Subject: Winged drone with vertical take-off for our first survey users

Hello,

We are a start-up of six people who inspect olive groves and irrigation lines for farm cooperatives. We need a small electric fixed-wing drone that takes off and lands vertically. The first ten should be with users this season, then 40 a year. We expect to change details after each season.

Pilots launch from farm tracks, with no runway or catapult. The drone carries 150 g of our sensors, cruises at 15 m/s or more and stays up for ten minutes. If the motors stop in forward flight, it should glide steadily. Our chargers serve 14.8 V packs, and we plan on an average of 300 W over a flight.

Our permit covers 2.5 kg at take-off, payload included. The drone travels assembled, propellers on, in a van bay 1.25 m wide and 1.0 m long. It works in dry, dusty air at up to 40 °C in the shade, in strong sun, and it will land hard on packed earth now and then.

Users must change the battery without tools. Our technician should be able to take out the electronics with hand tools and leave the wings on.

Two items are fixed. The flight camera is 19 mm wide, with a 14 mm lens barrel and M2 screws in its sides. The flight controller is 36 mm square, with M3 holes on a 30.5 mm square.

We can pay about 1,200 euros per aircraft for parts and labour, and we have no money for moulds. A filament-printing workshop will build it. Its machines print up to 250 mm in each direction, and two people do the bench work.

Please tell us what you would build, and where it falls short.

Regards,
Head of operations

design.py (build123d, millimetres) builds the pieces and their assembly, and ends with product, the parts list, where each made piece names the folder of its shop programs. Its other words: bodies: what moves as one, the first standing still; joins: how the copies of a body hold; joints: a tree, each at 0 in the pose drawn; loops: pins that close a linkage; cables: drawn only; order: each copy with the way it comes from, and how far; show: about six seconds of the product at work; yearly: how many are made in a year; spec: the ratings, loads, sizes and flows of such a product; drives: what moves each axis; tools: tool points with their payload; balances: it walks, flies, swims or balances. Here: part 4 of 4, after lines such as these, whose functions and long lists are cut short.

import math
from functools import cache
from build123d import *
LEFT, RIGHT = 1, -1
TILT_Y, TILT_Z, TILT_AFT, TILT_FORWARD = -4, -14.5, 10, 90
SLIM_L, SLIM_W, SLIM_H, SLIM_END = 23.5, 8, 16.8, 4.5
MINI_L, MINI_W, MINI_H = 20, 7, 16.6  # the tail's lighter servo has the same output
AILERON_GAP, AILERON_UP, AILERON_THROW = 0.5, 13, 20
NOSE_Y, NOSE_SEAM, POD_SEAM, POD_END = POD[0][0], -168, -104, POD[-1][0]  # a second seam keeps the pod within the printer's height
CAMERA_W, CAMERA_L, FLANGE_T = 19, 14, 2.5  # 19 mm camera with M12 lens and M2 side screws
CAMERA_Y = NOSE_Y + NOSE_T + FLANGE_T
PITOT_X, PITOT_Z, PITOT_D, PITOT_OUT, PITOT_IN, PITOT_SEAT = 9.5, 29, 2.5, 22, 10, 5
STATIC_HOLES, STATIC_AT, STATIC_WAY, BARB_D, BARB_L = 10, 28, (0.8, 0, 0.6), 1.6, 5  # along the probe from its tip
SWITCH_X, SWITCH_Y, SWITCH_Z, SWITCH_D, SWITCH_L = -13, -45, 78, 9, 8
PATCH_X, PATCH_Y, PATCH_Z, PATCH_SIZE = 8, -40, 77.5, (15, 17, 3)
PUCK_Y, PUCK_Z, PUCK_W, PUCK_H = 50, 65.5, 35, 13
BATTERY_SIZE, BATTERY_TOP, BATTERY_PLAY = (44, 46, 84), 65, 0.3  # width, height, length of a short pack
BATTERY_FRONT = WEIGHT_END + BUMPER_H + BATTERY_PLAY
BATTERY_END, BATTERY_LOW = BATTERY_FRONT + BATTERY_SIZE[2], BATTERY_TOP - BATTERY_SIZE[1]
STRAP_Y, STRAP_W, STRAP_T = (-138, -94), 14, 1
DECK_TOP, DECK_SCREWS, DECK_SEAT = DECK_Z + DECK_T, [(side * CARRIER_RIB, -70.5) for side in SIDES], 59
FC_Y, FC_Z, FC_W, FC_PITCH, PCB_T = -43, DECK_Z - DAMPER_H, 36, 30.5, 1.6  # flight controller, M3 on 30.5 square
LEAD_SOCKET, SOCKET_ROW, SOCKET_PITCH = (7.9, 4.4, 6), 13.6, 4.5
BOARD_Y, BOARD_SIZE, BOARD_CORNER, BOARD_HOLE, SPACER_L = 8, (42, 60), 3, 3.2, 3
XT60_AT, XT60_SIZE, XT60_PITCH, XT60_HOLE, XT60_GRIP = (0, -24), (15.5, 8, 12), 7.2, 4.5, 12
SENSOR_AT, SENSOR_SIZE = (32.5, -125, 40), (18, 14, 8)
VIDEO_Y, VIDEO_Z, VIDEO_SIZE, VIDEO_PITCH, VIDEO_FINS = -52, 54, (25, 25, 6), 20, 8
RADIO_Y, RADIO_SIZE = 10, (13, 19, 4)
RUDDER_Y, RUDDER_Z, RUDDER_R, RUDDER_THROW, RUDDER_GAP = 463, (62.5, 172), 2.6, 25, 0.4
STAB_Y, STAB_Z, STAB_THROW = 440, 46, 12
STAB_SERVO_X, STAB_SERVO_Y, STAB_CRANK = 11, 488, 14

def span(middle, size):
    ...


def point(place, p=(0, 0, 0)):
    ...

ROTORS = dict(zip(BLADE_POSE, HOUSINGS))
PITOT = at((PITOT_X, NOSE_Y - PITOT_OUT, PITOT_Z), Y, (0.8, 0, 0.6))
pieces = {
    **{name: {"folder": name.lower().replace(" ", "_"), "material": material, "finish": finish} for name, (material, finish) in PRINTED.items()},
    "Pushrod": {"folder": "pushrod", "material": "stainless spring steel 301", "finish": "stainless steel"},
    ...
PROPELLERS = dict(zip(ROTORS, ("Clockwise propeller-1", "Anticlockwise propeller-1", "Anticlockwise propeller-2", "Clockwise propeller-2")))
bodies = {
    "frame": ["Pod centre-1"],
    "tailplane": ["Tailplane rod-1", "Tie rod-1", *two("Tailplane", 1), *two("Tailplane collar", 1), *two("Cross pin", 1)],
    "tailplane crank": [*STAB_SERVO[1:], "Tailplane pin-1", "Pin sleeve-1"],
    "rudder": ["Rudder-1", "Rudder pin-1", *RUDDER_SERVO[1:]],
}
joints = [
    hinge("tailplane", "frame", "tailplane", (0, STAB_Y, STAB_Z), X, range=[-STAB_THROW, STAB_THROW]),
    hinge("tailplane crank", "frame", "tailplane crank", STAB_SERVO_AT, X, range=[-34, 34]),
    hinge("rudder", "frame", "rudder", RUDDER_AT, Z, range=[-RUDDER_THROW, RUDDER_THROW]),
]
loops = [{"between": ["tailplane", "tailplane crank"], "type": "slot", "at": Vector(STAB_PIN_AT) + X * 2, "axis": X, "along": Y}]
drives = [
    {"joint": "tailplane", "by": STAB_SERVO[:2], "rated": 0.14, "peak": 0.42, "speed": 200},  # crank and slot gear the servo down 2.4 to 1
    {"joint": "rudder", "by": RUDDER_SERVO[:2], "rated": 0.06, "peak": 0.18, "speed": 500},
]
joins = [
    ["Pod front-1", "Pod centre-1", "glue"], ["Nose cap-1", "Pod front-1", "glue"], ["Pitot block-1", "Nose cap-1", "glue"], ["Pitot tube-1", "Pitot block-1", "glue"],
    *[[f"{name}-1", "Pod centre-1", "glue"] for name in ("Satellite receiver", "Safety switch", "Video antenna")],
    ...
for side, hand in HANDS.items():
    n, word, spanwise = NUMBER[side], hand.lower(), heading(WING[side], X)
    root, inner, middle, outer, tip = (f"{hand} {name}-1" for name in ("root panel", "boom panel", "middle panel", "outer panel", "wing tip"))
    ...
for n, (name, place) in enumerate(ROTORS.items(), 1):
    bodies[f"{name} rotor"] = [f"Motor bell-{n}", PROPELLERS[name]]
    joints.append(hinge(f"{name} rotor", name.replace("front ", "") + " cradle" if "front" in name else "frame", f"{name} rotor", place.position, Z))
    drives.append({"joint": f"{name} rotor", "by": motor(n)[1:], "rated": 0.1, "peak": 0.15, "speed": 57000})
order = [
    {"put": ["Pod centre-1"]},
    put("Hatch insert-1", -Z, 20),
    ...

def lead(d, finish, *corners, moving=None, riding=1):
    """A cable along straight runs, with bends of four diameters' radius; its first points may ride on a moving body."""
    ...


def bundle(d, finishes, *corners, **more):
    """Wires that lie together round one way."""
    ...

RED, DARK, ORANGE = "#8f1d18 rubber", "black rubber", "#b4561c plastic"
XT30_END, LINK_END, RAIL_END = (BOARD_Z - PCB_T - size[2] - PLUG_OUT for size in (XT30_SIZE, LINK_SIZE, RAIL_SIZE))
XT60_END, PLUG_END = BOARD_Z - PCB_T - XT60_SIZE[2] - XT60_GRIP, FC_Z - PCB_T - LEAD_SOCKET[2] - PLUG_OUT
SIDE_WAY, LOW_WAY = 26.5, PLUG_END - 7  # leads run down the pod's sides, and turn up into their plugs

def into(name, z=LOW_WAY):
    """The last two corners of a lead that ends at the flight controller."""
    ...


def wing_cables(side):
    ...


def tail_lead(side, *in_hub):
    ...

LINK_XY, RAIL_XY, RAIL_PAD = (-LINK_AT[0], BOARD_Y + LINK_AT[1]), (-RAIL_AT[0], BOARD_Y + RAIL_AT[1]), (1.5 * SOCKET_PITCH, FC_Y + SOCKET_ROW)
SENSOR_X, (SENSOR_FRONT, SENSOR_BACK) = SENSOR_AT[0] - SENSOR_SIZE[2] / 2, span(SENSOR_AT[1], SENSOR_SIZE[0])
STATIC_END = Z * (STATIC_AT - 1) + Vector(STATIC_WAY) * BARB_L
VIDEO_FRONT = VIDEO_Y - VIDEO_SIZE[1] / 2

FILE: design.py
cables = [
    *wing_cables(LEFT), *wing_cables(RIGHT),
    *[lead(3.2, finish, (x, BATTERY_END - 5, BATTERY_LOW), (x, BATTERY_END + 10, 7), (x, BOARD_Y + XT60_AT[1], 6), (x, BOARD_Y + XT60_AT[1], XT60_END)) for x, finish in zip(span(0, XT60_PITCH), (RED, DARK))],
    *bundle(2, (RED, DARK, RED), (*RAIL_XY, RAIL_END), (*RAIL_XY, 17), (11, 10, 17), (11.5, -14, 19), (*RAIL_PAD, 21), (*RAIL_PAD, FC_Z - PCB_T)),
    *bundle(1.2, (RED, DARK, ORANGE, "white plastic"), (*LINK_XY, LINK_END), (*LINK_XY, LOW_WAY), (-11, 10, LOW_WAY), (-11, -19, LOW_WAY), *into("link")),
    *tail_lead(LEFT, (0, STAB_Y - 6, 38), (0, STAB_Y + 2, 42.3), (0, RUDDER_Y + SLIM_END - MINI_L, 42.3)),
    *tail_lead(RIGHT, (-5, STAB_Y, 36), (-7.5, 458, 44), (-9.5, 475, STAB_Z), (STAB_SERVO_X - MINI_H, 475, STAB_Z)),
    lead(2, DARK, (0, PUCK_Y - 7, PUCK_Z), (0, PUCK_Y - 7, 52), (-14, PUCK_Y - 7, 38), (-14, PUCK_Y - 11, 19), (-11, -24, 19), *into("satellite", 19)),
    lead(1.1, DARK, (5, RADIO_Y - RADIO_SIZE[1] / 2, DECK_TOP + 2), (7, RADIO_Y - 15, DECK_TOP + 2), (9, -23.5, DECK_TOP + 2), (9.5, -23.5, LOW_WAY + 1), *into("radio", LOW_WAY + 1)),
    lead(1.5, DARK, (-5, CAMERA_Y + CAMERA_L, 45.5), (-8, BATTERY_FRONT - 1.5, 45.5), (-25.5, BATTERY_FRONT - 1.5, 45.5), (-27, -150, 42), (-SIDE_WAY, BATTERY_END + 5, LOW_WAY), *into("camera")),
    lead(1.2, DARK, (SENSOR_X, SENSOR_BACK, SENSOR_AT[2]), (SENSOR_X, -100, SENSOR_AT[2]), (SIDE_WAY, BATTERY_END + 5, LOW_WAY), *into("airspeed")),
    lead(1.2, DARK, (VIDEO_SIZE[0] / 2, VIDEO_Y - 3, VIDEO_Z + 3), (23, VIDEO_Y - 3, VIDEO_Z + 3), (23, FC_Y - SOCKET_ROW, LOW_WAY + 2), *into("video", LOW_WAY + 2)),
    lead(1.2, DARK, (SWITCH_X, SWITCH_Y, SWITCH_Z - SWITCH_L), (SWITCH_X - 2, SWITCH_Y + 2, 63), (-23, SWITCH_Y + 2, 61), (-23, SWITCH_Y, 44), (-23, FC_Y - SOCKET_ROW, LOW_WAY + 2), *into("switch", LOW_WAY + 2)),
    # the antenna's coaxial lead is long enough to be plugged with the deck lowered through the hatch
    lead(1.2, "grey plastic", (-VIDEO_SIZE[0] / 2, VIDEO_Y + 3, VIDEO_Z + 3), (-19, VIDEO_Y + 3, VIDEO_Z + 3), (-19, VIDEO_FRONT + 2, 59), (-18, VIDEO_FRONT + 2, 71), (17, VIDEO_FRONT + 2, 71), (17, VIDEO_Y, 71),
         (-3, VIDEO_Y, 71), (-3, PATCH_Y, 71), (PATCH_X, PATCH_Y, 71), (PATCH_X, PATCH_Y, PATCH_Z)),
    # hoses for the total and the static pressure
    lead(2.5, "clear", (PITOT_X, NOSE_Y + PITOT_IN, PITOT_Z), (PITOT_X, -175, PITOT_Z), (25, -170, PITOT_Z + 0.5), (26, -152, 35), (SENSOR_X, SENSOR_FRONT, SENSOR_AT[2] - 3)),
    lead(2.5, "clear", point(PITOT, STATIC_END), point(PITOT, STATIC_END + Vector(STATIC_WAY) * 1.5), (24, -175, 32.5), (25.5, -164, 33), (SENSOR_X, SENSOR_FRONT, SENSOR_AT[2] + 3)),
]


def spin(degrees, rotors=ROTORS):
    return {f"{name} rotor": degrees * (1 if "Anti" in PROPELLERS[name] else -1) for name in rotors}


def surfaces(share):
    return {"left aileron": share * AILERON_THROW - AILERON_UP, "right aileron": -share * AILERON_THROW - AILERON_UP, "tailplane": share * STAB_THROW, "rudder": share * RUDDER_THROW}


PULLING = ("front left", "front right")
# The battery in the nose and a light tail put the centre of mass ahead of the neutral point and near the middle of the rotors; two steel plates are the fine trim.
# So the aircraft is stable on its wing, and glides: the rear rotors stop in cruise.
product = {
    "name": "Fixed-wing VTOL drone",
    "yearly": 40,
    "balances": True,
    "pieces": pieces,
    "bodies": bodies,
    "joins": joins,
    "joints": joints,
    "loops": loops,
    "drives": drives,
    "tools": [{"on": "Battery tray-1", "at": (0, STRAP_Y[1], BATTERY_TOP), "payload_kg": 0.15}],  # it has no tool: this is the load that the tray may carry with the battery
    "cables": cables,
    "order": order,
    "show": [
        {"move": spin(1080), "seconds": 1.2, "steady": True},
        {"move": {**spin(2160), "left tilt": TILT_FORWARD, "right tilt": TILT_FORWARD, **surfaces(0)}, "seconds": 1.5, "steady": True},
        {"move": {**spin(3240, PULLING), **surfaces(1)}, "seconds": 1, "steady": True},
        {"move": {**spin(4320, PULLING), **surfaces(-1)}, "seconds": 1, "steady": True},
        {"move": {**spin(3240), **spin(5760, PULLING), "left tilt": 0, "right tilt": 0, **surfaces(0)}, "seconds": 1.5, "steady": True},
    ],
    "spec": {"grams": 1850, "volts": 14.8, "watts": 300},
}
